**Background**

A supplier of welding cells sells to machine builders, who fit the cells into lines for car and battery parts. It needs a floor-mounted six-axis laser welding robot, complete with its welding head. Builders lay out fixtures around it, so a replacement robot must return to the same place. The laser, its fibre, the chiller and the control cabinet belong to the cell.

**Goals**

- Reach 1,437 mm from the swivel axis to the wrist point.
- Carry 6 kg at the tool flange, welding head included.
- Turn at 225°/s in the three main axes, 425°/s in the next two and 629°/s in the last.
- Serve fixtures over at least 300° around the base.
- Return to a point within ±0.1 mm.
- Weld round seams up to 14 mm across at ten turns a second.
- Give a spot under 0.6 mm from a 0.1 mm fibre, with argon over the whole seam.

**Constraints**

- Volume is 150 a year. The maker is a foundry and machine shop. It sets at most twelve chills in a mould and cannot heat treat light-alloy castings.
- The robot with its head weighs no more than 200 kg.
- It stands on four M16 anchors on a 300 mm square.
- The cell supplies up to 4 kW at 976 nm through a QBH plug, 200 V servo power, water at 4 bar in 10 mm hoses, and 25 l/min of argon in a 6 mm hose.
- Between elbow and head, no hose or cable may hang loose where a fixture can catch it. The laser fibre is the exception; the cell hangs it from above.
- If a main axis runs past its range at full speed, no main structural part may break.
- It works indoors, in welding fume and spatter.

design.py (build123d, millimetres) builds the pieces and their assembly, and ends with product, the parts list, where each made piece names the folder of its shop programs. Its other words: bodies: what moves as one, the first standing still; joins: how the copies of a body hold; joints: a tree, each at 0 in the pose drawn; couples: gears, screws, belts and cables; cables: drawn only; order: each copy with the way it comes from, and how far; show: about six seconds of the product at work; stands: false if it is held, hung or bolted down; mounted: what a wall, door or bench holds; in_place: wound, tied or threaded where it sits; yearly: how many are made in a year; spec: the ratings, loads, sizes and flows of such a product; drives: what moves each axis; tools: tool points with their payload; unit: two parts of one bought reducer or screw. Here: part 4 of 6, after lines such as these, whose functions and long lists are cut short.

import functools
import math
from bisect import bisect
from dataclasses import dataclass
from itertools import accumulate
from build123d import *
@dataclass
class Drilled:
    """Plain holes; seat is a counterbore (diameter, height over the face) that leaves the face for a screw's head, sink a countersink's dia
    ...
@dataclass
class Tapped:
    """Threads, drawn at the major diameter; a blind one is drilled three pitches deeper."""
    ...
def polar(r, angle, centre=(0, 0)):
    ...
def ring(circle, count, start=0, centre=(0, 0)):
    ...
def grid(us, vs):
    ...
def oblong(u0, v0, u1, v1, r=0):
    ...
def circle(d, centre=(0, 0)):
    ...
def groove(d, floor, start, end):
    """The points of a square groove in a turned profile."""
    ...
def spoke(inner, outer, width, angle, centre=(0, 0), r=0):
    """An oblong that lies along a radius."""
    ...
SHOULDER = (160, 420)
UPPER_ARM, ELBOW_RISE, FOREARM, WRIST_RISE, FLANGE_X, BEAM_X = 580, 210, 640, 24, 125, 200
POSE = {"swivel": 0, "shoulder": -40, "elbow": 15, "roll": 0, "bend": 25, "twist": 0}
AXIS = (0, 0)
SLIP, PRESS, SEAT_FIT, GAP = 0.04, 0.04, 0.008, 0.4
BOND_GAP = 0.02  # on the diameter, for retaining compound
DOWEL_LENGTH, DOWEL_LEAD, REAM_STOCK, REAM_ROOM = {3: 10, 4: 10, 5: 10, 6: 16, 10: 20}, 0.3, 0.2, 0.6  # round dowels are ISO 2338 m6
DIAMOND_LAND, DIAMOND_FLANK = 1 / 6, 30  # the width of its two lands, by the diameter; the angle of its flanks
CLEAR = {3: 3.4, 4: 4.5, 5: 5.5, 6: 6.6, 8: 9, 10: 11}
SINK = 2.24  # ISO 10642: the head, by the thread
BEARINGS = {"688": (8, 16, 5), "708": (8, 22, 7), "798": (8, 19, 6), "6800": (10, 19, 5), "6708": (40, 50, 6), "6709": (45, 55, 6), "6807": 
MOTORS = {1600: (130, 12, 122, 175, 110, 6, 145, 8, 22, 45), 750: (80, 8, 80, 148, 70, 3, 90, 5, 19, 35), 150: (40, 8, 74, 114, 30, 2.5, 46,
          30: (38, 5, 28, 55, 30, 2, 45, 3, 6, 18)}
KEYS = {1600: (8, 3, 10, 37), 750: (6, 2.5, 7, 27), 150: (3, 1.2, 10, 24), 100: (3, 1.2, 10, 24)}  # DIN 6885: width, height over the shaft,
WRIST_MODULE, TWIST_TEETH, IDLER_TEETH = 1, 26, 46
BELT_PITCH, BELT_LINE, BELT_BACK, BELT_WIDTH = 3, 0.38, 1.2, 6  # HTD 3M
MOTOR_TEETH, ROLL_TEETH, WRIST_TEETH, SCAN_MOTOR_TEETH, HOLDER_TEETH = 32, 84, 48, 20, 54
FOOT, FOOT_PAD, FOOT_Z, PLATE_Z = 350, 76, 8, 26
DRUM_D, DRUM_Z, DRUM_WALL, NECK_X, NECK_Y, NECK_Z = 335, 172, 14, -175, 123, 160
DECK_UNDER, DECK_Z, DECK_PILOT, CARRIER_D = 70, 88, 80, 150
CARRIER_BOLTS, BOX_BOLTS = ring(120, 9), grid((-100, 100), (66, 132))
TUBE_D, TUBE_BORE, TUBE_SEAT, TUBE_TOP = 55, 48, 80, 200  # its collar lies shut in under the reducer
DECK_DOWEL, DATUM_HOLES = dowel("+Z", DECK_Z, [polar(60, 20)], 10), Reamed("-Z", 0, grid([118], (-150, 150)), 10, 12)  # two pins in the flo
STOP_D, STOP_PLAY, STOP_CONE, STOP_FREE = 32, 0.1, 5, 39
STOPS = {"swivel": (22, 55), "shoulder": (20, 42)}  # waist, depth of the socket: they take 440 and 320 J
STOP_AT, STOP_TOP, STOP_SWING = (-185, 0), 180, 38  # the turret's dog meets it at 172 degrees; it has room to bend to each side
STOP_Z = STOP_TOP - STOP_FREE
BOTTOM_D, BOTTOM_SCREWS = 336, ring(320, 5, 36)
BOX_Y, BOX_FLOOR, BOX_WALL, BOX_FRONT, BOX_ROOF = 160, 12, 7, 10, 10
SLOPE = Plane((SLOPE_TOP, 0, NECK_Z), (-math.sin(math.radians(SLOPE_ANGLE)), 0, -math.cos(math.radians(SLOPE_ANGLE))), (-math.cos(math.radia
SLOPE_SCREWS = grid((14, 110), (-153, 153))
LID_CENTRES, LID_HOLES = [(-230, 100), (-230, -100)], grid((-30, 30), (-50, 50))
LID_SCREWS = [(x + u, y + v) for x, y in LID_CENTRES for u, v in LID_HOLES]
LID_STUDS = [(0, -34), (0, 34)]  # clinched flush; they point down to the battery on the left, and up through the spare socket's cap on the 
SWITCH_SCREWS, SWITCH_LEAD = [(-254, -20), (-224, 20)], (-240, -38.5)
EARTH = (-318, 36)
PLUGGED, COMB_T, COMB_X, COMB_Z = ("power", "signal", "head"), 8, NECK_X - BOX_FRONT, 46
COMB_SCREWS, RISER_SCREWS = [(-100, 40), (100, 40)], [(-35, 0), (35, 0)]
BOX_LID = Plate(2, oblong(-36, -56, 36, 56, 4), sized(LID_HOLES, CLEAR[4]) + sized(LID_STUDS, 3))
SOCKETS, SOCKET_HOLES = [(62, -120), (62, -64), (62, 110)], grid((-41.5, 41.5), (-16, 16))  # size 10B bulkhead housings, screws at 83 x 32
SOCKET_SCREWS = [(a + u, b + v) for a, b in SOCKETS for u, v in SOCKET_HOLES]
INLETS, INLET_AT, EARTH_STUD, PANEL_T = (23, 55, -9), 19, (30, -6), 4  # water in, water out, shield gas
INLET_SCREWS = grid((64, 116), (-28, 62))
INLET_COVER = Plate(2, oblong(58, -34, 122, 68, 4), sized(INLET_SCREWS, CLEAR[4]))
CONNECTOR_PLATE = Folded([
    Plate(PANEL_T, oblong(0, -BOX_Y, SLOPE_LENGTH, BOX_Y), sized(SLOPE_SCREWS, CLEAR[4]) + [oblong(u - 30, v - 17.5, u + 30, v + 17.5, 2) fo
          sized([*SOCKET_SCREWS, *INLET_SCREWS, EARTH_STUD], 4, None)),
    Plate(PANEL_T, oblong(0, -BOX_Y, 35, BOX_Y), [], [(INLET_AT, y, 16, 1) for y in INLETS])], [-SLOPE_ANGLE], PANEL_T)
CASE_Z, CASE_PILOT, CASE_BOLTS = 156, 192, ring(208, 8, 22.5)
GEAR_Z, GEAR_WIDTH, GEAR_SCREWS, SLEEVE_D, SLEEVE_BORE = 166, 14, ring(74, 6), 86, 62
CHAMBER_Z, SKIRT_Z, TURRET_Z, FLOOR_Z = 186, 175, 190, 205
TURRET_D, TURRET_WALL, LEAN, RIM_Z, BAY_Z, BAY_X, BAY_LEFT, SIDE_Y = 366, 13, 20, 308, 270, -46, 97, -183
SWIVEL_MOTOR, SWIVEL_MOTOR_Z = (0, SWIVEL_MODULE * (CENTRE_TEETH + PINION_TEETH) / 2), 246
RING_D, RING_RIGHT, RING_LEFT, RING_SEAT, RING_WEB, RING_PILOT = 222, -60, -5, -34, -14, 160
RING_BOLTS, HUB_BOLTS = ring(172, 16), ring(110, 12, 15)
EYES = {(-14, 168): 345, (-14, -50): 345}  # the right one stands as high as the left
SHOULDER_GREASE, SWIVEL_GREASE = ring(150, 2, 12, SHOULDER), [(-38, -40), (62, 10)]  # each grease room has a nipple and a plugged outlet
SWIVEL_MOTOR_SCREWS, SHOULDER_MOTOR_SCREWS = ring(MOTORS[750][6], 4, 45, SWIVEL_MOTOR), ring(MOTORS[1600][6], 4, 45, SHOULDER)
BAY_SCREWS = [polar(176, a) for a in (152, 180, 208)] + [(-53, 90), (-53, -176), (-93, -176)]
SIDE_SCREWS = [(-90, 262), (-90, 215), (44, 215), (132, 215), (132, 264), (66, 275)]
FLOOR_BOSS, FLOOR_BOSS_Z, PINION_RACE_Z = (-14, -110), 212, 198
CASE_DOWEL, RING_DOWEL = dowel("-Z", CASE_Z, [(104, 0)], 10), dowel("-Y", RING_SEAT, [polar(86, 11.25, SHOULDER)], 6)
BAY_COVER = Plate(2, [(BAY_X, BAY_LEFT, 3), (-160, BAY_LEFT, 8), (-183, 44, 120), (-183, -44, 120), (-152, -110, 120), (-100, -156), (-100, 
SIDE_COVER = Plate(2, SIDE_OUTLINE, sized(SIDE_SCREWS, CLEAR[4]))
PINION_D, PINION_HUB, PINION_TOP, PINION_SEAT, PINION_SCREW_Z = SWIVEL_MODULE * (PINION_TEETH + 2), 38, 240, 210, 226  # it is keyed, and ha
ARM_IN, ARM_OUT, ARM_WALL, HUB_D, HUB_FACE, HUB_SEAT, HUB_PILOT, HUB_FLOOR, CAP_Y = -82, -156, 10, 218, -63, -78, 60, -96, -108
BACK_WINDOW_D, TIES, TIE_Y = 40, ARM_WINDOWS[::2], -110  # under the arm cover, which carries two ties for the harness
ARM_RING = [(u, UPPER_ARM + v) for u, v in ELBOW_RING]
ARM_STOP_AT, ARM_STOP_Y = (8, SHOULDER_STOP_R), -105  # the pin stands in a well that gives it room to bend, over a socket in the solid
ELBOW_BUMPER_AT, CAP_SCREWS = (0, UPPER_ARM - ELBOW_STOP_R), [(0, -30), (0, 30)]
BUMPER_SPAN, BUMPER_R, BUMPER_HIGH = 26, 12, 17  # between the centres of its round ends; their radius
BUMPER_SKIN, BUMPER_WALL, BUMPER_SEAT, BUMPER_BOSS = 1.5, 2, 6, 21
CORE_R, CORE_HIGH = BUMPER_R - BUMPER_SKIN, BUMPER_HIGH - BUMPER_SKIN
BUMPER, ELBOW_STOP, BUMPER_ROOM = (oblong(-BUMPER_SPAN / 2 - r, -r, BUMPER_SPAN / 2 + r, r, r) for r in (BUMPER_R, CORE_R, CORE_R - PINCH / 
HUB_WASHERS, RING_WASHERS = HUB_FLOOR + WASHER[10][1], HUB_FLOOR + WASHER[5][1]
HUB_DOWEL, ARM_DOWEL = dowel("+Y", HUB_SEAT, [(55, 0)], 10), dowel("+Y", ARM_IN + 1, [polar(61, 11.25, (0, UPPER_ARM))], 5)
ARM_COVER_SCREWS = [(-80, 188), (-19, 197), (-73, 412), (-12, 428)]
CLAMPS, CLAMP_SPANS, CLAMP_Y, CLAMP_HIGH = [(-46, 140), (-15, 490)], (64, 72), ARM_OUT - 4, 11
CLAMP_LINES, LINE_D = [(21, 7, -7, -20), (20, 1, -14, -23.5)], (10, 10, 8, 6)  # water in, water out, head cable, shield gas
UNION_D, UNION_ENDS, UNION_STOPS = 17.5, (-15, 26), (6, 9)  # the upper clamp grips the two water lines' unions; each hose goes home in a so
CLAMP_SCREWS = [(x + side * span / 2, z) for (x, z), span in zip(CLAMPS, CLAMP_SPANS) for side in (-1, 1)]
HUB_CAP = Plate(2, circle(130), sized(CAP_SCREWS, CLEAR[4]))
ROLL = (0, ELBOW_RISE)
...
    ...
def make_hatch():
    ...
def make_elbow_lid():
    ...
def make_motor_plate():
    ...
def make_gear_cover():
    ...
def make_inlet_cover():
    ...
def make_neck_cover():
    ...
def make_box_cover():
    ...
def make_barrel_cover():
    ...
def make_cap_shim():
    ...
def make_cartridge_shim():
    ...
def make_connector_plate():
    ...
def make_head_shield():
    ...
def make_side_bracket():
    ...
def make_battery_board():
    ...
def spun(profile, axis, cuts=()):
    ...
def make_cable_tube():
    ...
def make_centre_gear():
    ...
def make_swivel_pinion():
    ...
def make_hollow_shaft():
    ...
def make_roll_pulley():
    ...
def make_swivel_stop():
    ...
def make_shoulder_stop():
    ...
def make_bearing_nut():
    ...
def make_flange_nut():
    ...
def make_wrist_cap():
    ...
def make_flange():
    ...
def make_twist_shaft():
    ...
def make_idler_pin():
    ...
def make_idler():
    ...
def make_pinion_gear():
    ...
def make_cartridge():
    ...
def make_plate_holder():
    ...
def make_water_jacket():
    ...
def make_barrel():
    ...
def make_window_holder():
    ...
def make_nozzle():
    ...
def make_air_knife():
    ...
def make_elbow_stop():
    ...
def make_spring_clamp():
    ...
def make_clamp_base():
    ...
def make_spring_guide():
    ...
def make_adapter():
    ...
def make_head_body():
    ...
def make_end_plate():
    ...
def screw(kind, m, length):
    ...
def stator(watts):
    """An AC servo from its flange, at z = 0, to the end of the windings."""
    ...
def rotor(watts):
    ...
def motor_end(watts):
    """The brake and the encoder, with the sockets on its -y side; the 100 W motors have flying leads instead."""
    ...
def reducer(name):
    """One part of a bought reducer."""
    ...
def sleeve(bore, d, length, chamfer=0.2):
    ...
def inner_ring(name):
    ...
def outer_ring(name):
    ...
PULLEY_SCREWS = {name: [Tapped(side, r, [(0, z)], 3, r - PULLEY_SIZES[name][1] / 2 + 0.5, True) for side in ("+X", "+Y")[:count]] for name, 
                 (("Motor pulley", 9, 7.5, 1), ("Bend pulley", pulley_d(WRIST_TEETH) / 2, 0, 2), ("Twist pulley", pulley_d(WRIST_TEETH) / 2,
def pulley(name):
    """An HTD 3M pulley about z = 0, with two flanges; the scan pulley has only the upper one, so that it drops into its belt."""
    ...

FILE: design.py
def belt(a, teeth_a, b, teeth_b):
    """A toothed belt round two pulleys, about z = 0."""
    def loop(back):
        ra, rb, line = pulley_d(teeth_a) / 2 + back, pulley_d(teeth_b) / 2 + back, Vector(b) - Vector(a)
        ahead = math.degrees(math.atan2(line.Y, line.X))
        turn = math.degrees(math.acos((ra - rb) / line.length))
        a1, a2, b1, b2 = polar(ra, ahead + turn, a), polar(ra, ahead - turn, a), polar(rb, ahead + turn, b), polar(rb, ahead - turn, b)
        return Wire([Edge.make_three_point_arc(a1, polar(-ra, ahead, a), a2), Edge.make_line(a2, b2), Edge.make_three_point_arc(b2, polar(rb, ahead, b), b1), Edge.make_line(b1, a1)])
    with BuildPart() as p:
        extrude(Face(loop(BELT_BACK), [loop(0.01)]), BELT_WIDTH / 2, both=True)
    return p.part


# Each socket has another insert and another coding pin, so no plug fits a wrong one: the contacts' diameter, their columns and rows, the pin's corner
INSERTS = {"Power socket": (3.2, range(-20, 21, 4), (-9, 0, 9), (-26, -13)), "Socket": (2, range(-21, 22, 7), range(-10, 11, 4), (26, -13)), "Head socket": (3.2, range(-20, 21, 8), (-8, 0, 8), (26, 13))}


def make_socket(name):
    """A size 10B bulkhead housing with its insert and its two locking levers."""
    d, columns, rows, coding = INSERTS[name]
    with BuildPart() as p:
        prism(oblong(-46.5, -21.5, 46.5, 21.5, 4), "Z", 0, 4)
        prism(oblong(-36, -21, 36, 21, 4), "Z", 4, 24, edge=1)
        prism(oblong(-31, -17, 31, 17, 2), "Z", 14, 25, CUT)
        prism(oblong(-28.5, -16, 28.5, 16, 2), "Z", -12, 20)
        rounds("Z", grid(columns, rows), d, 12, 20, CUT)
        rounds("Z", [coding], 3, 20, 26)
        for s in (-1, 1):
            prism([(s * 18, 10, 2), (s * 30, 8, 2), (s * 54, 19, 2), (s * 50, 28, 2), (s * 30, 19, 2)], "Y", -23.5, 23.5)
            prism([(s * 14, 24.5), (s * 36.5, 24.5), (s * 36.5, 4.5), (s * 46, 4.5), (s * 46, 40), (s * 14, 40)], "Y", -21.2, 21.2, CUT)
        rounds("Z", SOCKET_HOLES, CLEAR[4], 0, 4, CUT)
    return p.part


def push_fitting(m, thread, bore, d, length):
    """A push-in fitting with a hexagon, screwed in toward -z."""
    with BuildPart() as p:
        turned([(bore, -thread), (m, -thread, 0.4), (m, 0), (d - 1, 0), (d - 1, length, 0.8), (bore, length)], "Z")
        prism(ring(d / math.cos(math.radians(30)), 6), "Z", 0, length * 0.4)
        rounds("Z", [AXIS], bore, -thread, length, CUT)
    return p.part


def on_studs(width, high):
    """A small case with an ear for each of a box lid's studs."""
    with BuildPart() as p:
        prism(oblong(-width / 2, -28, width / 2, 28, 4), "Z", 0, high, edge=2)
        prism(oblong(-6, -39, 6, 39, 4), "Z", 0, 2)
        rounds("Z", LID_STUDS, CLEAR[3], 0, 2, CUT)
    return p.part


def make_nut():
    with BuildPart() as p:
        prism(ring(5.5 / math.cos(math.radians(30)), 6), "Z", 0, 2.4)
        rounds("Z", [AXIS], 3, 0, 2.4, CUT)
    return p.part


def make_overrun_switch():
    with BuildPart() as p:
        prism(oblong(-264, -27, -214, 27, 4), "Z", NECK_Z, NECK_Z + 28, edge=2)
        prism(oblong(-265, -28, -213, 28, 5), "Z", NECK_Z + 19, NECK_Z + 20, CUT)  # the seam of its lid
        prism(oblong(-263.4, -26.4, -214.6, 26.4, 3.4), "Z", NECK_Z + 19, NECK_Z + 20)
        rounds("Z", [(-257, 20), (-221, -20)], 6, NECK_Z + 27, NECK_Z + 29.5)
        prism(ring(25, 6, 0, (SWITCH_LEAD[0], NECK_Z + 15)), "Y", -26, -33)  # its angled gland
        prism(circle(20, (SWITCH_LEAD[0], NECK_Z + 15)), "Y", -33, -52, edge=3)
        rounds("X", [(0, STOP_TOP + 5.5)], 5, -217, -191)
        rounds("Z", [(-190.5, 0)], 8, STOP_TOP + 2.5, STOP_TOP + 8.5)
        for x, y in SWITCH_SCREWS:  # its slots set it to the cam
            for d, floor in ((CLEAR[4], NECK_Z), (8, NECK_Z + 22)):
                prism(oblong(x - d / 2 - 2, y - d / 2, x + d / 2 + 2, y + d / 2, d / 2), "Z", floor, NECK_Z + 28, CUT)
    return p.part


def make_eye_bolt():
    """DIN 580, M12."""
    with BuildPart() as p:
        with Locations(at("+X", 0, (0, 27))):
            Torus(21, 6)
        turned([(0, -20), (12, -20, 1), (12, 0), (28, 0), (28, 4), (20, 9), (0, 9)], "Z")
    return p.part


def stop_sleeve(axis):
    return sleeve(STOPS[axis][0] - 0.8, STOP_D, STOP_FREE - STOP_CONE - 1, 1)


def make_elbow_bumper():
    with BuildPart() as p:
        prism(BUMPER, "Z", 0, BUMPER_HIGH, edge=2)
        prism(BUMPER_ROOM, "Z", 0, CORE_HIGH, CUT)
    return p.part


def tie(left, right, r, middle):
    """A cable tie round lines of radius r that lie side by side, on a stand-off with an M4 stud."""
    with BuildPart() as p:
        turned([(0, -4), (4, -4, 0.4), (4, 0), (10, 0), (10, middle - r - 0.5), (0, middle - r - 0.5)], "Z")
        prism(oblong(left - 1.3, middle - r - 1.3, right + 1.3, middle + r + 1.3, r + 1.3), "Y", -2.4, 2.4)
        prism(oblong(left, middle - r, right, middle + r, r), "Y", -2.4, 2.4, CUT)
    return p.part


def window_liner(window, d):
    """Rubber edging, pushed into a window of the hollow shaft."""
    with BuildPart() as p:
        prism(inset(window, -0.1), "Z", 0, d)
        prism(inset(window, 1.5), "Z", 0, d, CUT)
        turned([(SHAFT_BORE - 0.4, 0), (d, 0), (d, ROOT_FACE), (SHAFT_BORE - 0.4, ROOT_FACE)], "X", mode=COMMON)
    return p.part


def make_coupler():
    """A keyed plug in its socket, which one screw holds down."""
    with BuildPart() as p:
        prism(oblong(-18, -9, 18, 9, 2), "Z", 0, COUPLER_T, edge=1)
        machine([Drilled("+Z", COUPLER_SEAT, [AXIS], CLEAR[4], COUPLER_SEAT, (8, COUPLER_T - COUPLER_SEAT))])
    return p.part


def make_junction_box():
    with BuildPart() as p:
        prism(JUNCTION, "Y", -HEAD_Y - 2, JUNCTION_Y, edge=2)
        machine([Drilled("-Y", -HEAD_Y - 2 - JUNCTION_SEAT, BRACKET_SCREWS, CLEAR[3], JUNCTION_SEAT, (6.5, 7))])
    return p.part


def make_conduit_grommet():
    """It ends in a ribbed bend guard."""
    with BuildPart() as p:
        add(grommet(CONDUIT_D, 7, 44, 3, TRUNKS))
        turned([(37, 2), (40, 2), *[q for z in range(6, CONDUIT_STUB, 4) for q in groove(40, 43, z, z + 2)], (40, CONDUIT_STUB), (37, CONDUIT_STUB)], "Z")
    return p.part


def grommet(d, length, head, high, holes):
    """Rubber, pushed into a hole toward -z; holes are (u, v, diameter)."""
    with BuildPart() as p:
        turned([(0, -length), (d + 0.4, -length, 0.6), (d + 0.4, 0), (head, 0), (head, high, high / 2), (0, high)], "Z")
        for u, v, size in holes:
            rounds("Z", [(u, v)], size, -length, high, CUT)
    return p.part


def clamp_block(k, bores):
    half = CLAMP_SPANS[k] / 2
    with BuildPart() as p:
        prism(oblong(-half - 6, -9, half + 6, 9, 3), "Z", 0, 9)
        prism(oblong(-half + 5, -9, half - 4.5, 9), "Z", 9, CLAMP_HIGH + max(bores) / 2 + 3, edge=2)
        for x, d in zip(CLAMP_LINES[k], bores):
            rounds("Y", [(x, CLAMP_HIGH)], d, -9, 9, CUT)
        rounds("Z", [(-half, 0), (half, 0)], CLEAR[4], 0, 10, CUT)
    return p.part


def make_step_down():
    """A push-in union with a socket at each end, for 10 and for 6 mm hose."""
    (start, end), (wide, narrow) = UNION_ENDS, UNION_STOPS
    return spun([(LINE_D[0], start, 0.5), (15, start), (15, start + 1.5), (12.5, start + 1.5), (12.5, start + 3), (UNION_D, start + 3, 0.5), (UNION_D, 10), (13, 13), (13, end - 3, 0.5), (8.5, end - 3), (8.5, end - 1.5), (11, end - 1.5), (11, end),
                 (6, end, 0.5), (6, narrow), (4.5, narrow), (4.5, wide), (LINE_D[0], wide)], "Z")


def gland(m, flats, holes):
    """Screwed in toward -z; holes are (u, v, diameter)."""
    with BuildPart() as p:
        turned([(0, -6), (m, -6, 0.6), (m, 0), (flats - 1, 0), (flats - 1, 24, 4), (0, 24)], "Z")
        for z in (0, 10):
            prism(ring(flats / math.cos(math.radians(30)), 6), "Z", z, z + 6)
        for u, v, d in holes:
            rounds("Z", [(u, v)], d, -6, 24, CUT)
    return p.part


def make_blanking_plug():
    with BuildPart() as p:
        turned([(0, -8), (25, -8, 0.6), (25, 0), (30, 0), (30, 3, 1), (0, 3)], "Z")
        block(-10, 10, -1, 1, 1, 3, mode=CUT)
    return p.part


def make_wrist_plug():
    with BuildPart() as p:
        turned([(0, -8), (6, -8, 0.6), (6, 0), (12, 0), (12, 1.5, 0.3), (0, 1.5)], "Z")
        prism(ring(10 / math.cos(math.radians(30)), 6), "Z", 1.5, 5.5)
    return p.part


def make_long_nipple():
    """A grease nipple on an extension, which brings it out of the motor's bay."""
    with BuildPart() as p:
        turned([(2, -6), (6, -6, 0.4), (6, 0), (8, 0), (8, 76), (5, 77), (5, 79), (6.5, 80), (6.5, 84, 1), (2, 84)], "Z")
        prism(ring(9 / math.cos(math.radians(30)), 6), "Z", 70, 76)
        rounds("Z", [AXIS], 2, 0, 84, CUT)
    return p.part


def make_dust_cap():
    with BuildPart() as p:
        turned([(0, -6), (17.1, -6, 0.5), (17.1, 0), (20, 0), (20, 1.5), (0, 1.5)], "Z")
        for y in (-5, 5):
            prism(circle(5, (0, y)), "Z", 1, 15, edge=2)
    return p.part


POST_THREAD = [Tapped("+Z", STANDOFF, [AXIS], 3, 5, True)]


def make_board_post():
    with BuildPart() as p:
        prism(ring(5.5 / math.cos(math.radians(30)), 6), "Z", 0, STANDOFF)
        rounds("Z", [AXIS], 3, -4, 0)
        machine(POST_THREAD)
    return p.part


def make_tilted_plate():
    """Fused silica, edged round at its tilt so that it fits a straight bore."""
    rise, thick = OPTIC_RISE, OPTIC_THICK
    with BuildPart() as p:
        rounds("Z", [AXIS], OPTIC_D, 0, thick + 2 * rise)
        prism([(-OPTIC_D, -rise - 1), (OPTIC_D, 3 * rise - 1), (OPTIC_D, 3 * rise + thick - 1), (-OPTIC_D, thick - rise - 1)], "Y", -OPTIC_D, OPTIC_D, COMMON)
    return p.part


def lens(focal):
    """Plano-convex, of fused silica, with a flat rim."""
    radius, half = 0.45 * focal, LENS_CLEAR / 2 - 0.1
    with BuildPart() as p:
        rounds("Z", [AXIS], LENS_D, 0, LENS_RIM)
        with BuildSketch(Plane.XZ):
            with Locations((0, LENS_RIM - math.sqrt(radius ** 2 - half ** 2))):
                Circle(radius)
            with Locations((0, LENS_RIM)):
                Rectangle(half + 1, LENS_RIM, align=(Align.MIN, Align.MIN), mode=COMMON)
        revolve(axis=Axis.Z)
    return p.part


def o_ring(bore, cord):
    with BuildPart() as p:
        Torus((bore + cord) / 2, cord / 2)
    return p.part


def pin(d, length, chamfer):
    return spun([(0, 0), (d, 0, chamfer), (d, length, chamfer), (0, length)], "Z")


def diamond_pin(d):
    """Its round shank lies under z = 0; its head is relieved along x."""
    half, land = DOWEL_LENGTH[d] / 2, DIAMOND_LAND * d / 2
    waist = land + d / 2 * math.tan(math.radians(DIAMOND_FLANK))
    with BuildPart() as p:
        turned([(0, -half), (d - BOND_GAP, -half, d / 10), (d - BOND_GAP, 0), (d - SLIP, 0), (d - SLIP, half, d / 10), (0, half)], "Z")
        for s in (-1, 1):
            prism([(s * land, -d / 2), (s * d, -d / 2), (s * d, d / 2), (s * land, d / 2), (s * waist, 0)], "Z", 0, half, CUT)
    return p.part


def make_idler_washer():
    return spun([(0, 0), (IDLER_RING_D, 0, 0.1), (IDLER_RING_D, IDLER_WASHER_T, 0.3), (0, IDLER_WASHER_T)], "Z", [Drilled("+Z", IDLER_WASHER_T, [AXIS], 3.2, IDLER_WASHER_T, sink=3 * SINK)])


def make_snap_ring():
    with BuildPart() as p:
        prism(circle(SNAP_RING[0]), "Z", -SNAP_RING[1], 0)
        rounds("Z", [AXIS], SNAP_GROOVE[0], -SNAP_RING[1], 0, CUT)
        prism(spoke(0, SNAP_RING[0], 3, 0), "Z", -SNAP_RING[1], 0, CUT)
    return p.part


def make_slot_grommet():
    """Split rubber, glued into the mouth of the head's slot; it grips the head cable and the earth wire."""
    with BuildPart() as p:
        prism(oblong(HEAD_REAR, -SLOT_Z, SLOT_X, SLOT_Z, 1), "Y", -HEAD_Y, 5 - HEAD_Y)
        rounds("Y", [HEAD_CABLE_AT], 8, -HEAD_Y, 5 - HEAD_Y, CUT)
        rounds("Y", [HEAD_EARTH_WIRE], 3, -HEAD_Y, 5 - HEAD_Y, CUT)
    return p.part


def make_earth_lug():
    with BuildPart() as p:
        prism(circle(8), "Z", 0, 0.8)
        prism(oblong(-2, 0, 2, 9), "Z", 0, 0.8)
        rounds("Y", [(0, 2.2)], 4, 7, 14)
        rounds("Z", [AXIS], 4.3, 0, 0.8, CUT)
    return p.part


def make_fibre_socket():
    """A QBH bayonet receptacle."""
    (pilot, step), (m, length) = FIBRE_PILOT, FIBRE_THREAD
    return spun([(17, -step - length), (m, -step - length, 0.6), (m, -step), (pilot - SLIP, -step, 0.3), (pilot - SLIP, 0), (33, 0), (33, 8, 0.5), (31, 8), (28, 18, 1.5), (17, 18, 1)], "Z")


POINTER_THREADS = [Tapped("+Z", 0, POINTER_SCREWS, 3, 6)]
POINTER_AIM = 33  # its barrel leans toward the beam, so that its line crosses the focus


def make_pointer():
    with BuildPart() as p:
        x, z = POINTER_SCREWS[0]
        block(x - 10, x + 10, z - 16, z + 44, -20, 0, 1)
        with Locations(Pos(x, z - 12, -10) * Rot(90 + POINTER_AIM, 0, 0)):
            Cylinder(7, 12, align=UP)
        machine(POINTER_THREADS)
    return p.part

# ---------------------------------------------------------------- where everything sits
BASE = Rot(0, 0, -90)
TURRET = BASE * Rot(0, 0, POSE["swivel"])
HUB = TURRET * Pos(SHOULDER[0], 0, SHOULDER[1])
ARM = HUB * Rot(0, POSE["shoulder"], 0)
ARM_END = ARM * Pos(0, 0, UPPER_ARM)
ELBOW = ARM_END * Rot(0, POSE["elbow"], 0)
BARREL_AXIS = ELBOW * Pos(0, 0, ELBOW_RISE)
FORE = BARREL_AXIS * Rot(POSE["roll"], 0, 0)
NOSE = FORE * Pos(FOREARM, 0, 0)
WRIST = NOSE * Rot(0, POSE["bend"], 0)
RING_AXIS = WRIST * Pos(0, 0, WRIST_RISE)
HEAD = RING_AXIS * Rot(POSE["twist"], 0, 0)
HALVES = {"upper": HEAD, "lower": HEAD * Rot(180, 0, 0)}  # the two scanners are alike
BEAMS = {half: frame * Pos(BEAM_X, 0, 0) for half, frame in HALVES.items()}
HYPOID = WRIST * Pos(HYPOID_AT[0], 0, 0)
PANEL = BASE * SLOPE.location
PANEL_FOOT = PANEL * leg_planes(CONNECTOR_PLATE)[1][0].location

SIDE = HEAD * at("-Y", -HEAD_Y, (BRACKET_X, 0))
SIDE_BACK = SIDE * leg_planes(BRACKET)[2][0].location
PLATES = {"roll": ELBOW * at("+X", ROLL_MOTOR_X, ROLL_MOTOR, 90), **{axis: FORE * at("-Y", WRIST_MOTOR_Y[axis], p) for axis, p in WRIST_MOTORS.items()}}
SEATS = {"swivel": TURRET * at("+Z", SWIVEL_MOTOR_Z, SWIVEL_MOTOR, -90), "shoulder": TURRET * at("+Y", 0, SHOULDER, 180), "elbow": ELBOW * at("+Y", 0, AXIS, 180),
         **{axis: plate * Rot(0, 180, 0) * Rot(0, 0, -90 if axis == "roll" else 90) for axis, plate in PLATES.items()}, **{half: HALVES[half] * at("+Z", END_Z, SCAN_MOTOR, turn) for half, turn in (("upper", 0), ("lower", 180))}}
ROTORS = {**SEATS, **{axis: SEATS[axis] * Rot(0, 0, 180) for axis in ("swivel", "shoulder", "elbow", "lower")}}
PULLEYS = {"roll": ROTORS["roll"] * Pos(0, 0, ROLL_MOTOR_X - ROLL_BELT_X) * Rot(180, 0, 0), "bend": ROTORS["bend"] * Pos(0, 0, WRIST_BELT_Y["bend"] - WRIST_MOTOR_Y["bend"]) * Rot(180, 0, 0),
           "twist": ROTORS["twist"] * Pos(0, 0, WRIST_BELT_Y["twist"] - WRIST_MOTOR_Y["twist"])}
BEND_PULLEY, TWIST_PULLEY = NOSE * at("-Y", WRIST_BELT_Y["bend"]), WRIST * at("-Y", WRIST_BELT_Y["twist"])
SCAN_PULLEYS = [frame * at("+Z", SCAN_BELT_Z, SCAN_MOTOR) for frame in HALVES.values()]
CENTRE, PINION_AT = TURRET * Rot(0, 0, 90), TURRET * Pos(*SWIVEL_MOTOR, 0) * Rot(0, 0, 90)
LID_FACE = ELBOW_BACK - ELBOW_LID.t
SMALL, SCANNERS = ("roll", "bend", "twist"), tuple(HALVES)
SMALL_MOTORS = {"roll": (150, 1), "bend": (100, 1), "twist": (100, 2)}  # watts, copy
BATTERY_AT, SPARE_AT = BASE * at("-Z", NECK_Z, LID_CENTRES[0]), BASE * at("+Z", NECK_Z + BOX_LID.t, LID_CENTRES[1])
COUPLER_SEATS = [ELBOW * at("+X", ELBOW_BACK, HEAD_COUPLER), *[FORE * at("-Y", COUPLER_Y, p) for p in COUPLERS]]
NUTS = [*[frame * at("+Z", 2, p) for frame in (BATTERY_AT, SPARE_AT) for p in LID_STUDS], *[frame * at("-Z", NUT_Z, p) for frame in HALVES.values() for p in SCAN_MOTOR_SCREWS]]

# The frame and the holes of each joint's pins, the piece that they are set into, and the pilot or round dowel that centres the joint
DOWELS = [(BASE, DECK_DOWEL, "Base", AXIS), (TURRET, CASE_DOWEL, "Turret", AXIS), (TURRET, RING_DOWEL, "Turret", SHOULDER), (ARM, HUB_DOWEL, "Upper arm", AXIS), (ARM, ARM_DOWEL, "Upper arm", (0, UPPER_ARM)),
          (ELBOW, ELBOW_DOWEL, "Elbow housing", AXIS), (ELBOW, ROLL_DOWEL, "Elbow housing", ROLL), (FORE, ROOT_DOWEL, "Forearm", AXIS), (FORE, NOSE_DOWEL, "Forearm", BEND), (WRIST, WRIST_DOWEL, "Wrist body", AXIS),
          (HEAD, FLANGE_DOWEL, "Flange", AXIS), (HEAD, ADAPTER_DOWELS, "Adapter", ADAPTER_DOWELS.points[0]), *[(frame, END_DOWELS, "Head body", END_DOWELS.points[0]) for frame in HALVES.values()]]
PIN_PLACES = [(f"{'Dowel' if p == centre else 'Diamond pin'} {hole.d}", frame, hole, p, centre, piece) for frame, hole, piece, centre in DOWELS for p in hole.points]
PINS = {f"{name}-{sum(other == name for other, *_ in PIN_PLACES[:k])}": (frame, hole, piece) for k, (name, frame, hole, _, _, piece) in enumerate(PIN_PLACES, 1)}

# name: standard, thread, length, and the frame, side, level and points of each pattern
SCREWS = {
    "Carrier screw": ("ISO4762", 10, 35, [(BASE, "-Z", DECK_UNDER, CARRIER_BOLTS)]),
    "Bottom screw": ("ISO7380", 4, 10, [(BASE, "-Z", FOOT_Z, BOTTOM_SCREWS)]),
    "Box screw": ("ISO4762", 8, 20, [(BASE, "-X", NECK_X - BOX_FRONT + 1, BOX_BOLTS)]),
    "Panel screw": ("ISO7380", 4, 10, [(PANEL, "+Z", PANEL_T, SLOPE_SCREWS)]),
    "Socket screw": ("ISO4762", 4, 8, [(PANEL, "+Z", PANEL_T + 4, SOCKET_SCREWS)]),
    "Lid screw": ("ISO7380", 4, 10, [(BASE, "+Z", NECK_Z + BOX_LID.t, LID_SCREWS)]),
    "Inlet cover screw": ("ISO7380", 4, 8, [(PANEL, "+Z", PANEL_T + INLET_COVER.t, INLET_SCREWS)]),
    "Switch screw": ("ISO4762", 4, 30, [(BASE, "+Z", NECK_Z + 22, SWITCH_SCREWS)]),
    "Earth screw": ("ISO4762", 6, 10, [(BASE, "+Y", BOX_Y + 10, [EARTH])]),
    "Earth stud screw": ("ISO4762", 4, 5, [(PANEL, "-Z", -0.8, [EARTH_STUD])]),
    "Base clamp screw": ("ISO4762", 5, 16, [(BASE, "-X", COMB_X - COMB_T, COMB_SCREWS)]),
    "Turret clamp screw": ("ISO4762", 4, 14, [(TURRET, "+Z", FLOOR_Z + COMB_T, RISER_SCREWS)]),
    "Centre gear screw": ("ISO4762", 5, 16, [(CENTRE, "+Z", GEAR_Z + 8, GEAR_SCREWS)]),
    "Swivel case screw": ("ISO4762", 10, 30, [(TURRET, "-Z", CASE_Z - 16, CASE_BOLTS)]),
    "Pinion set screw": ("ISO4026", 5, 8, [(PINION_AT, "-X", -MOTORS[750][8] / 2 - 8, [(0, PINION_SCREW_Z)])]),
    "Swivel motor screw": ("ISO4762", 5, 16, [(TURRET, "+Z", SWIVEL_MOTOR_Z + MOTORS[750][1], SWIVEL_MOTOR_SCREWS)]),
    "Bay screw": ("ISO7380", 4, 8, [(TURRET, "+Z", BAY_Z + BAY_COVER.t, BAY_SCREWS)]),
    "Side screw": ("ISO7380", 4, 8, [(TURRET, "-Y", SIDE_Y - SIDE_COVER.t, SIDE_SCREWS)]),
    "Shoulder case screw": ("ISO4762", 6, 30, [(HUB, "-Y", RING_SEAT - 18, RING_BOLTS)]),
    "Shoulder motor screw": ("ISO4762", 8, 25, [(TURRET, "+Y", MOTORS[1600][1], SHOULDER_MOTOR_SCREWS)]),
    "Hub screw": ("captive", 10, 35, [(ARM, "-Y", HUB_WASHERS, HUB_BOLTS)]),
    "Hub cap screw": ("ISO7380", 4, 8, [(ARM, "-Y", CAP_Y - HUB_CAP.t, CAP_SCREWS)]),
    "Elbow bumper screw": ("ISO4762", 6, 25, [(ARM, "+Y", ARM_IN + BUMPER_SEAT, [ELBOW_BUMPER_AT])]),
    "Arm cover screw": ("ISO7380", 5, 12, [(ARM, "-Y", CLAMP_Y, ARM_COVER_SCREWS)]),
    "Hose clamp screw": ("ISO4762", 4, 16, [(ARM, "-Y", CLAMP_Y - 9, CLAMP_SCREWS)]),
    "Elbow ring screw": ("captive", 5, 25, [(ARM, "-Y", RING_WASHERS, ARM_RING)]),
    "Elbow carrier screw": ("captive", 6, 20, [(ELBOW, "+Y", CARRIER_WASHERS, ELBOW_BOLTS)]),
    "Elbow motor screw": ("ISO4762", 5, 20, [(ELBOW, "+Y", MOTORS[750][1], ring(MOTORS[750][6], 4, 45))]),
    "Small motor screw": ("ISO4762", 4, 10, [(PLATES[axis], "+Z", PLATE_T, SMALL_MOTOR_SCREWS) for axis in SMALL]),
    "Motor plate screw": ("ISO4762", 4, 12, [(PLATES[axis], "+Z", PLATE_T, PLATE_SLOTS) for axis in SMALL]),
    "Pulley set screw": ("ISO4026", 3, 5, [*[(PULLEYS[axis], "+X", MOTORS[100][8] / 2 + KEYS[100][1] + 5, PULLEY_SCREWS["Motor pulley"][0].points) for axis in SMALL],
                                           *[(frame, "+X", MOTORS[30][8] * 7 / 16 + 5, [AXIS]) for frame in SCAN_PULLEYS],
                                           *[(frame, side, flat + 5, [AXIS]) for frame, flat in ((BEND_PULLEY, BEND_FLAT), (TWIST_PULLEY, TWIST_FLAT)) for side in ("+X", "+Y")]]),
    "Roll set screw": ("ISO4026", 4, 8, [(BARREL_AXIS, cut.side, cut.level - ROLL_FLAT, cut.points) for cut in ROLL_PULLEY_CUTS]),
    "Roll case screw": ("ISO4762", 4, 20, [(BARREL_AXIS, "+X", ROLL_SEAT + 12, ROLL_BOLTS)]),
    "Hatch screw": ("ISO7380", 4, 8, [(ELBOW, "+X", HATCH_X + HATCH.t, HATCH_SCREWS)]),
    "Duct screw": ("ISO4762", 4, 16, [(ELBOW, "+Y", DUCT_Y + 8, DUCT_SCREWS)]),
    "Neck cover screw": ("ISO7380", 3, 8, [(ELBOW, "-Y", NECK_SEAT - NECK_COVER.t, NECK_SCREWS)]),
    "Box cover screw": ("ISO7380", 4, 10, [(ELBOW, "+Y", BOX_LEFT + BOX_COVER.t, BOX_COVER_SCREWS)]),
    "Barrel cover screw": ("ISO7380", 4, 8, [(ELBOW, "+Y", BARREL_LEFT + BARREL_COVER.t, BARREL_SCREWS)]),
    "Blanking screw": ("ISO4762", 6, 8, [*[(ELBOW, cut.side, cut.level, cut.points) for cut in CLIP_HOLES], (TURRET, "+Z", FLOOR_BOSS_Z, [FLOOR_BOSS])]),
    "Coupler screw": ("ISO4762", 4, 16, [(frame, "+Z", COUPLER_SEAT, [AXIS]) for frame in COUPLER_SEATS]),
    "Bond screw": ("ISO4762", 4, 8, [(FORE, "-Y", COUPLER_Y - 0.8, [BOND_AT])]),
    "Board screw": ("ISO7380", 3, 6, [(ELBOW, "+X", ELBOW_BACK + STANDOFF + 1.6, BOARD_SCREWS)]),
    "Elbow lid screw": ("ISO7380", 4, 12, [(ELBOW, "-X", LID_FACE, BOX_SCREWS)]),
    "Cassette screw": ("TAPPING", 2.9, 13, [(BARREL_AXIS, "-X", CASSETTE_SEAT, CASSETTE_SCREWS)]),
    "Clamp base screw": ("ISO4762", 4, 20, [(ELBOW, "-X", REAR_PLATE_X, REAR_SCREWS)]),
    "Spring clamp screw": ("ISO4762", 4, 25, [(frame, "+Y", GRIP_SEAT, grid([x], GRIP_SCREWS)) for frame, x in ((BARREL_AXIS, REAR_GRIP_X), (HEAD, FRONT_GRIP_X))]),
    "Root screw": ("captive", 6, 55, [(FORE, "+X", ROOT_FACE, ROOT_BOLTS)]),
    "Bend case screw": ("ISO4762", 3, 16, [(NOSE, "-Y", NOSE_SEAT - 10, NOSE_BOLTS)]),
    "Guide screw": ("ISO4762", 5, 25, [(FORE, "+Y", GUIDE_SEAT, GUIDE_SCREWS)]),
    "Forearm cover screw": ("ISO4762", 3, 12, [(FORE, "-Y", BEAM_OUT - 6, COVER_SCREWS)]),
    "Wrist screw": ("ISO4762", 4, 12, [(WRIST, "+Y", WRIST_FLOOR - 4.5, WRIST_BOLTS)]),
    "Cartridge screw": ("ISO10642", 3, 8, [(HYPOID, "-Y", CARTRIDGE_FLANGE, CARTRIDGE_SCREWS)]),
    "Pinion tail screw": ("ISO7380", 4, 10, [(HYPOID, "-Y", CARTRIDGE_SEAT - END_WASHER[2], [AXIS])]),
    "Idler screw": ("ISO10642", 3, 8, [(WRIST, "+Y", IDLER_RACE[1] + IDLER_WASHER_T, [IDLER_AT])]),
    "Grease plug screw": ("ISO4026", 6, 8, [(ELBOW, "+Y", 0, ELBOW_GREASE[1:]), (TURRET, "+Y", RING_LEFT - 0.5, SHOULDER_GREASE[1:]), (TURRET, "+Z", FLOOR_Z, SWIVEL_GREASE[1:])]),
    "Gear cover screw": ("ISO7380", 3, 8, [(WRIST, "+Y", WRIST_LEFT + GEAR_COVER.t, GEAR_COVER_SCREWS)]),
    "Wrist cap screw": ("ISO4762", 4, 25, [(RING_AXIS, "+X", CAP_STEP, CAP_BOLTS)]),
    "Adapter screw": ("ISO4762", 4, 8, [(HEAD, "+X", ADAPTER_SEAT, FLANGE_SCREWS)]),
    "Head screw": ("ISO4762", 4, 30, [(HEAD, "+X", HEAD_SEAT, HEAD_BOLTS)]),
    "Head earth screw": ("ISO7380", 4, 6, [(HEAD, "-X", SLOT_X - 0.8, [HEAD_EARTH])]),
    "Race screw": ("ISO7380", 4, 6, [(frame, "+Z", OUTER_RACE_Z + RACE_T, RACE_SCREWS) for frame in HALVES.values()]),
    "End plate screw": ("ISO4762", 3, 10, [(frame, "+Z", END_Z - 3.2, END_SCREWS) for frame in HALVES.values()]),
    "Scan motor screw": ("ISO4762", 3, 12, [(frame, "+Z", END_Z + MOTORS[30][1], SCAN_MOTOR_SCREWS) for frame in HALVES.values()]),
    "Jacket screw": ("ISO4762", 3, 12, [(HALVES["upper"], "+Z", END_Z + 5, MOUNT_SCREWS)]),
    "Window holder screw": ("ISO4762", 3, 16, [(HALVES["lower"], "+Z", END_Z + 9, MOUNT_SCREWS)]),
    "Barrel set screw": ("ISO4026", 4, 8, [(BEAMS["upper"], cut.side, -2.5, cut.points) for cut in JACKET_CUTS[1:]]),
    "Shield screw": ("ISO7380", 3, 6, [(HEAD, side, s * (HEAD_Y + 1), SHIELD_SCREWS) for side, s in (("+Y", 1), ("-Y", -1))]),
    "Bracket screw": ("ISO4762", 3, 30, [(HEAD, "-Y", -HEAD_Y - 2 - JUNCTION_SEAT, BRACKET_SCREWS)]),
    "Pointer screw": ("ISO7380", 3, 6, [(SIDE_BACK, "+Z", 2, POINTER_SCREWS)]),
}


def screws(name):
    kind, m, length, patterns = SCREWS[name]
    return [frame * at(side, level, p) * screw(kind, m, length) for frame, side, level, points in patterns for p in points]


def dowels(d):
    length = DOWEL_LENGTH[d]
    return copies(pin(d + SEAT_FIT, length, d / 10), [frame * at(hole.side, hole.level, p) * Pos(0, 0, -length / 2) for name, frame, hole, p, _, _ in PIN_PLACES if name == f"Dowel {d}"])


def diamond_pins(d):
    """Each is set with a relieved side toward the centre of its joint."""
    places = []
    for name, frame, hole, p, centre, _ in PIN_PLACES:
        if name == f"Diamond pin {d}":
            here, middle = (at(hole.side, hole.level, q).position for q in (p, centre))
            places.append(frame * Plane(here, here - middle, way(hole.side)).location)
    return copies(diamond_pin(d), places)


def copies(piece, places):
    return [place * piece for place in places]


RACES = {"688": [WRIST * at("+Y", IDLER_RACE[0], IDLER_AT)], "708": [HYPOID * at("+Y", CARTRIDGE_LAND[0])], "798": [HYPOID * at("+Y", CARTRIDGE_SEAT)], "6800": [WRIST * at("+Y", WRIST_FLOOR - 5), NOSE * at("+Y", BEND_SLEEVE_END)],
         "6708": [beam * Pos(0, 0, INNER_RACE_Z) for beam in BEAMS.values()], "6709": [beam * Pos(0, 0, OUTER_RACE_Z) for beam in BEAMS.values()], "6807": [PINION_AT * Pos(0, 0, PINION_RACE_Z)],
         "6810": [RING_AXIS * at("+X", CAP_SEAT + 7 * k) for k in range(2)], "6812": [BARREL_AXIS * at("+X", BARREL_REAR)]}

if __name__ == "__main__":
    assembly = Compound(children=[
        BASE * make_base(),  # Base-1
        BASE * at("+Z", FOOT_Z) * make_bottom_plate(),  # Bottom plate-1
        BASE * make_cable_tube(),  # Cable tube-1
        BASE * make_tube_liner(),  # Tube liner-1
        BASE * make_connector_box(),  # Connector box-1
        PANEL * make_connector_plate(),  # Connector plate-1
        PANEL * at("+Z", PANEL_T, SOCKETS[0]) * make_socket("Power socket"),  # Power socket-1
        PANEL * at("+Z", PANEL_T, SOCKETS[1]) * make_socket("Socket"),  # Socket-1
        PANEL * at("+Z", PANEL_T, SOCKETS[2]) * make_socket("Head socket"),  # Head socket-1
        PANEL * at("+Z", PANEL_T) * make_inlet_cover(),  # Inlet cover-1
        *copies(push_fitting(16, 12, 7, 18, 16), [PANEL_FOOT * at("+Z", PANEL_T, (INLET_AT, y)) for y in INLETS[:2]]),  # Water inlet
        PANEL_FOOT * at("+Z", PANEL_T, (INLET_AT, INLETS[2])) * push_fitting(16, 12, 4, 18, 16),  # Air inlet-1
        *copies(make_box_lid(), [BASE * at("+Z", NECK_Z, p) for p in LID_CENTRES]),  # Box lid
        *copies(pin(3, 8, 0.2), [frame * at("+Z", -BOX_LID.t, p) for frame in (BATTERY_AT, SPARE_AT) for p in LID_STUDS]),  # Lid stud
        BATTERY_AT * on_studs(36, 18),  # Encoder battery-1
        SPARE_AT * on_studs(44, 12),  # Spare socket cap-1
        *copies(make_nut(), NUTS),  # Nut
        BASE * make_base_cable_clamp(),  # Base cable clamp-1
        *copies(make_earth_lug(), [PANEL * at("-Z", 0, EARTH_STUD), FORE * at("-Y", COUPLER_Y, BOND_AT, 90), HEAD * at("-X", SLOT_X, HEAD_EARTH, 90)]),  # Earth lug
        BASE * at("+Z", STOP_Z, STOP_AT) * make_swivel_stop(),  # Swivel stop-1
        BASE * at("+Z", STOP_Z + STOP_CONE + 0.5, STOP_AT) * stop_sleeve("swivel"),  # Stop sleeve-1
        BASE * make_overrun_switch(),  # Overrun switch-1
        BASE * at("+Z", NECK_Z, SWITCH_LEAD) * grommet(8, BOX_ROOF + 1, 10.5, 1.5, [(0, 0, 4)]),  # Switch grommet-1
        BASE * reducer("Swivel carrier"),  # Swivel carrier-1
        TURRET * reducer("Swivel case"),  # Swivel case-1
        CENTRE * reducer("Swivel sleeve"),  # Swivel sleeve-1
        CENTRE * make_centre_gear(),  # Centre gear-1
        TURRET * make_turret(),  # Turret-1
        TURRET * Pos(0, 0, CHAMBER_Z) * sleeve(TUBE_D, 68, 8, 0.5),  # Swivel seal-1
        TURRET * make_turret_cable_clamp(),  # Turret cable clamp-1
        PINION_AT * make_swivel_pinion(),  # Swivel pinion-1
        *copies(stator(750), [SEATS["swivel"], SEATS["elbow"]]),  # Stator 750 W
        *copies(rotor(750), [ROTORS["swivel"], ROTORS["elbow"]]),  # Rotor 750 W
        *copies(motor_end(750), [SEATS["swivel"], SEATS["elbow"]]),  # Brake and encoder 750 W
        TURRET * at("+Z", BAY_Z) * make_bay_cover(),  # Bay cover-1
        TURRET * at("-Y", SIDE_Y) * make_side_cover(),  # Side cover-1
        *copies(make_eye_bolt(), [TURRET * at("+Z", z, p) for p, z in EYES.items()]),  # Eye bolt
        *copies(push_fitting(6, 6, 2, 8, 10), [TURRET * at("+Y", RING_LEFT - 0.5, SHOULDER_GREASE[0]), TURRET * at("+Z", FLOOR_Z, SWIVEL_GREASE[0])]),  # Grease nipple
        HUB * reducer("Shoulder case"),  # Shoulder case-1
        ARM * reducer("Shoulder output"),  # Shoulder output-1
        HUB * reducer("Shoulder input"),  # Shoulder input-1
        SEATS["shoulder"] * stator(1600),  # Stator 1600 W-1
        ROTORS["shoulder"] * rotor(1600),  # Rotor 1600 W-1
        SEATS["shoulder"] * motor_end(1600),  # Brake and encoder 1600 W-1

        ARM * make_upper_arm(),  # Upper arm-1
        ARM * at("-Y", CAP_Y) * make_hub_cap(),  # Hub cap-1
        ARM * at("-Y", ARM_OUT) * make_arm_cover(),  # Arm cover-1
        *copies(tie(-17, 18, 9, TIE_Y - ARM_OUT), [ARM * at("+Y", ARM_OUT, p) for p in TIES]),  # Harness tie
        ARM * at("+Y", ARM_STOP_Y, ARM_STOP_AT) * make_shoulder_stop(),  # Shoulder stop-1
        ARM * at("+Y", ARM_STOP_Y + STOP_CONE + 0.5, ARM_STOP_AT) * stop_sleeve("shoulder"),  # Shoulder sleeve-1
        ARM * at("-Y", ARM_IN, ELBOW_BUMPER_AT) * make_elbow_stop(),  # Elbow stop-1
        ARM * at("+Y", ARM_IN, ELBOW_BUMPER_AT) * make_elbow_bumper(),  # Elbow bumper-1
        ARM * at("-Y", CLAMP_Y, CLAMPS[0]) * clamp_block(0, LINE_D),  # Hose clamp-1
        ARM * at("-Y", CLAMP_Y, CLAMPS[1]) * clamp_block(1, (UNION_D - PRESS, UNION_D - PRESS, *LINE_D[2:])),  # Union clamp-1
        *copies(make_step_down(), [ARM * at("+Z", CLAMPS[1][1], (CLAMPS[1][0] + x, CLAMP_Y - CLAMP_HIGH)) for x in CLAMP_LINES[1][:2]]),  # Step down fitting
        ARM_END * reducer("Elbow case"),  # Elbow case-1
        ELBOW * reducer("Elbow carrier"),  # Elbow carrier-1
        ELBOW * reducer("Elbow input"),  # Elbow input-1
        ELBOW * make_elbow_housing(),  # Elbow housing-1
        ELBOW * at("+Y", ELBOW_RIGHT) * sleeve(ELBOW_CASE_D, ELBOW_SEAL_D, 5, 0.5),  # Elbow seal-1
        ELBOW * at("+Y", 0, ELBOW_GREASE[0]) * make_long_nipple(),  # Long grease nipple-1
        ELBOW * at("-Y", NECK_SEAT) * make_neck_cover(),  # Neck cover-1
        ELBOW * at("-Y", BOX_LEFT + BOX_COVER.t) * make_box_cover(),  # Box cover-1
        ELBOW * at("-Y", BARREL_LEFT + BARREL_COVER.t) * make_barrel_cover(),  # Barrel cover-1
        *copies(make_blanking_plug(), [ELBOW * at("-Y", ELBOW_BOX_RIGHT, BOX_PLUGS[0]), ELBOW * at("+Y", BOX_LEFT + BOX_COVER.t, BOX_PLUGS[1])]),  # Blanking plug
        ELBOW * at(LEAD_GLAND.side, LEAD_GLAND.level, LEAD_GLAND.points[0]) * gland(20, 24, [(-3, 0, 6.2), (4, 0, 4.2)]),  # Lead gland-1
        ELBOW * at("+Y", TIE_SEAT, LEAD_TIE) * tie(-10.1, 10.1, 2, 10),  # Lead tie-1
        *copies(make_coupler(), COUPLER_SEATS),  # Coupler
        ELBOW * make_duct_cover(),  # Duct cover-1
        ELBOW * at("-Y", CONDUIT_Y, CONDUIT) * make_conduit_grommet(),  # Conduit grommet-1
        ELBOW * at("+X", HATCH_X) * make_hatch(),  # Hatch-1
        ELBOW * at("+X", LID_FACE) * make_elbow_lid(),  # Elbow lid-1
        *copies(gland(25, 36, [(0, 0, 8.2)]), [ELBOW * at("-X", LID_FACE, p) for p in GLANDS]),  # Gland
        *copies(make_board_post(), [ELBOW * at("+X", ELBOW_BACK, p) for p in BOARD_SCREWS]),  # Board post
        ELBOW * at("+X", ELBOW_BACK + STANDOFF, BOARD_AT) * make_battery_board(),  # Battery board-1
        *copies(make_motor_plate(), PLATES.values()),  # Motor plate
        SEATS["roll"] * stator(150),  # Stator 150 W-1
        ROTORS["roll"] * rotor(150),  # Rotor 150 W-1
        SEATS["roll"] * motor_end(150),  # Brake and encoder 150 W-1
        *copies(stator(100), [SEATS[axis] for axis in WRIST_MOTORS]),  # Stator 100 W
        *copies(rotor(100), [ROTORS[axis] for axis in WRIST_MOTORS]),  # Rotor 100 W
        *copies(motor_end(100), [SEATS[axis] for axis in WRIST_MOTORS]),  # Brake and encoder 100 W
        *copies(pulley("Motor pulley"), PULLEYS.values()),  # Motor pulley
        BARREL_AXIS * reducer("Roll case"),  # Roll case-1
        FORE * reducer("Roll output"),  # Roll output-1
        BARREL_AXIS * reducer("Roll input"),  # Roll input-1
        BARREL_AXIS * make_roll_pulley(),  # Roll pulley-1
        ELBOW * at("+X", ROLL_BELT_X) * belt(ROLL_MOTOR, MOTOR_TEETH, ROLL, ROLL_TEETH),  # Roll belt-1
        BARREL_AXIS * make_lead_cassette(),  # Lead cassette-1
        FORE * make_hollow_shaft(),  # Hollow shaft-1
        FORE * Rot(-90, 0, 0) * window_liner(LEAD_WINDOWS[0], SHAFT_BODY + 0.2),  # Rear liner-1
        FORE * window_liner(LEAD_WINDOWS[1], SHAFT_D - 0.1),  # Front liner-1
        BARREL_AXIS * make_clamp_base(),  # Clamp base-1
        *copies(make_spring_clamp(), [BARREL_AXIS * Pos(REAR_GRIP_X, 0, 0), HEAD * Pos(FRONT_GRIP_X, 0, 0)]),  # Spring clamp
        FORE * make_forearm(),  # Forearm-1
        FORE * make_forearm_cover(),  # Forearm cover-1
        FORE * make_spring_bush(),  # Spring bush-1
        FORE * Pos(GUIDE_AT[0], 0, GUIDE_AT[1]) * Rot(0, GUIDE_TILT, 0) * make_spring_guide(),  # Spring guide-1
        NOSE * reducer("Bend case"),  # Bend case-1
        WRIST * reducer("Bend output"),  # Bend output-1
        NOSE * reducer("Bend input"),  # Bend input-1
        BEND_PULLEY * pulley("Bend pulley"),  # Bend pulley-1
        TWIST_PULLEY * pulley("Twist pulley"),  # Twist pulley-1
        NOSE * at("-Y", BEND_SLEEVE_END) * sleeve(10.1, 12.5, 2.5),  # Twist spacer-1
        FORE * at("-Y", WRIST_BELT_Y["bend"]) * belt(WRIST_MOTORS["bend"], MOTOR_TEETH, BEND, WRIST_TEETH),  # Bend belt-1
        FORE * at("-Y", WRIST_BELT_Y["twist"]) * belt(WRIST_MOTORS["twist"], MOTOR_TEETH, BEND, WRIST_TEETH),  # Twist belt-1
        WRIST * make_wrist_body(),  # Wrist body-1
        WRIST * at("-Y", WRIST_LEFT + GEAR_COVER.t) * make_gear_cover(),  # Gear cover-1
        *copies(make_wrist_plug(), [WRIST * at("+Y", WRIST_LUG_Y, p) for p in WRIST_GREASE]),  # Wrist plug
        WRIST * make_twist_shaft(),  # Twist shaft-1
        WRIST * Pos(IDLER_AT[0], 0, 0) * make_idler_pin(),  # Idler pin-1
        WRIST * at("+Y", WRIST_FLOOR, IDLER_AT) * sleeve(8.1, IDLER_RING_D, IDLER_RACE[0] - WRIST_FLOOR, 0.1),  # Idler spacer-1
        WRIST * at("+Y", IDLER_RACE[1], IDLER_AT) * make_idler_washer(),  # Idler washer-1
        WRIST * Pos(IDLER_AT[0], 0, 0) * Rot(0, 180 / IDLER_TEETH, 0) * make_idler(),  # Idler-1
        HYPOID * make_pinion_gear(),  # Pinion gear-1
        HYPOID * reducer("Hypoid pinion"),  # Hypoid pinion-1
        HYPOID * at("-Y", CARTRIDGE_LAND[0]) * sleeve(8.1, 11, CARTRIDGE_LAND[0] - CARTRIDGE_LAND[1] - PRELOAD),  # Pinion spacer-1
        HYPOID * at("-Y", CARTRIDGE_SEAT) * sleeve(*END_WASHER, 0.1),  # Pinion washer-1
        HYPOID * at("+Y", CARTRIDGE_END) * pin(BEARINGS["798"][1], 4, 0.5),  # Sealing cap-1
        HYPOID * make_cartridge(),  # Cartridge-1
        HYPOID * at("-Y", WRIST_RIGHT) * make_cartridge_shim(),  # Cartridge shim-1
        RING_AXIS * at("+X", WRIST_FACE - SHIM_T) * make_cap_shim(),  # Cap shim-1
        RING_AXIS * make_wrist_cap(),  # Wrist cap-1
        RING_AXIS * at("-X", CAP_FACE) * sleeve(SEAL_BORE, SEAL_D, SEAL_T, 0.5),  # Flange seal-1
        RING_AXIS * at("+X", REAR_LIP) * sleeve(REAR_TRACK, REAR_SEAL_D, 4, 0.4),  # Rear seal-1
        RING_AXIS * make_bearing_nut(),  # Bearing nut-1
        HEAD * make_flange_nut(),  # Flange nut-1
        HEAD * reducer("Hypoid ring"),  # Hypoid ring-1
        *copies(pin(4 + PRESS, 16, 0.3), [HEAD * at(side, s * SPRING_WAY / 2, (RING_PIN_X, 0)) for side, s in (("+Y", 1), ("-Y", -1))]),  # Ring pin
        HEAD * make_flange(),  # Flange-1
        HEAD * make_adapter(),  # Adapter-1
        HEAD * make_head_body(),  # Head body-1
        HEAD * make_slot_grommet(),  # Slot grommet-1
        *copies(make_end_plate(), HALVES.values()),  # End plate
        *copies(make_plate_holder(), BEAMS.values()),  # Plate holder
        *copies(make_snap_ring(), [beam * Pos(0, 0, OUTER_RACE_Z) for beam in BEAMS.values()]),  # Snap ring
        *copies(make_tilted_plate(), [beam * Pos(0, 0, OPTIC_Z + 1) for beam in BEAMS.values()]),  # Tilted plate
        *copies(sleeve(OPTIC_CLEAR, OPTIC_D + 0.05, 3), [beam * Pos(0, 0, OPTIC_Z + OPTIC_THICK + 2 * OPTIC_RISE) for beam in BEAMS.values()]),  # Retaining ring
        *copies(stator(30), [SEATS[half] for half in SCANNERS]),  # Stator 30 W
        *copies(rotor(30), [ROTORS[half] for half in SCANNERS]),  # Rotor 30 W
        *copies(motor_end(30), [SEATS[half] for half in SCANNERS]),  # Encoder 30 W
        *copies(pulley("Scan pulley"), SCAN_PULLEYS),  # Scan pulley
        *copies(belt(SCAN_MOTOR, SCAN_MOTOR_TEETH, BEAM_AT, HOLDER_TEETH), [frame * Pos(0, 0, SCAN_BELT_Z) for frame in HALVES.values()]),  # Scan belt
        BEAMS["upper"] * make_water_jacket(),  # Water jacket-1
        BEAMS["upper"] * make_barrel(),  # Barrel-1
        BEAMS["upper"] * Pos(0, 0, ORINGS["Lower seal"][1]) * o_ring(JACKET_NECK - 2.5, 1.5),  # Lower seal-1
        BEAMS["upper"] * Pos(0, 0, ORINGS["Upper seal"][1]) * o_ring(JACKET_BORE - 2.5, 1.5),  # Upper seal-1
        BEAMS["upper"] * at("+Z", LENSES["Focusing lens"][1]) * lens(LENSES["Focusing lens"][0]),  # Focusing lens-1
        BEAMS["upper"] * at("-Z", STACK_TOP) * lens(LENSES["Collimating lens"][0]),  # Collimating lens-1
        BEAMS["upper"] * Pos(0, 0, STACK_Z + LENS_RIM) * sleeve(LENS_CLEAR, LENS_D, LENS_SPACER),  # Lens spacer-1
        BEAMS["upper"] * at("-Z", LENS_RING_Z) * sleeve(22.9, LENS_THREAD, 3),  # Lens ring-1
        BEAMS["upper"] * Pos(0, 0, STACK_Z - 0.75) * o_ring(21.5, 2),  # Lens cushion-1
        BEAMS["upper"] * Pos(0, 0, BARREL_TOP) * make_fibre_socket(),  # Fibre socket-1
        BEAMS["upper"] * Pos(0, 0, BARREL_TOP + 18) * make_dust_cap(),  # Dust cap-1
        *copies(push_fitting(5, 4, 2.5, 10, 14), [BEAMS[half] * at(cut.side, 0, cut.points[0]) for half, (cut, _) in zip(("upper", "upper", "lower"), PORT_CUTS)]),  # Head fitting
        BEAMS["lower"] * make_window_holder(),  # Window holder-1
        BEAMS["lower"] * Pos(0, 0, WINDOW_Z) * spun([(0, 0), (WINDOW_PANE, 0), (WINDOW_PANE, 2), (0, 2)], "Z"),  # Shield window-1
        BEAMS["lower"] * Pos(0, 0, WINDOW_Z + 2.6) * o_ring(32.5, 1.5),  # Window seal-1
        BEAMS["lower"] * Pos(0, 0, NECK_SEAL_Z) * o_ring(40.5, 1.5),  # Neck seal-1
        BEAMS["lower"] * make_nozzle(),  # Nozzle-1
        BEAMS["lower"] * make_air_knife(),  # Air knife-1
        HEAD * at("+Y", -HEAD_Y - 1, (SHIELD_X, 0)) * make_head_shield(),  # Head shield-1
        SIDE * make_side_bracket(),  # Side bracket-1
        SIDE_BACK * make_pointer(),  # Pointer-1
        HEAD * make_junction_box(),  # Junction box-1
        *copies(inner_ring("688"), RACES["688"]),  # Inner ring 688
        *copies(outer_ring("688"), RACES["688"]),  # Outer ring 688
        *copies(inner_ring("6800"), RACES["6800"]),  # Inner ring 6800
        *copies(outer_ring("6800"), RACES["6800"]),  # Outer ring 6800
        *copies(inner_ring("708"), RACES["708"]),  # Inner ring 708
        *copies(outer_ring("708"), RACES["708"]),  # Outer ring 708
        *copies(inner_ring("798"), RACES["798"]),  # Inner ring 798
        *copies(outer_ring("798"), RACES["798"]),  # Outer ring 798
        *copies(inner_ring("6708"), RACES["6708"]),  # Inner ring 6708
        *copies(outer_ring("6708"), RACES["6708"]),  # Outer ring 6708
        *copies(inner_ring("6709"), RACES["6709"]),  # Inner ring 6709
        *copies(outer_ring("6709"), RACES["6709"]),  # Outer ring 6709
        *copies(inner_ring("6807"), RACES["6807"]),  # Inner ring 6807
        *copies(outer_ring("6807"), RACES["6807"]),  # Outer ring 6807
        *copies(inner_ring("6810"), RACES["6810"]),  # Inner ring 6810
        *copies(outer_ring("6810"), RACES["6810"]),  # Outer ring 6810
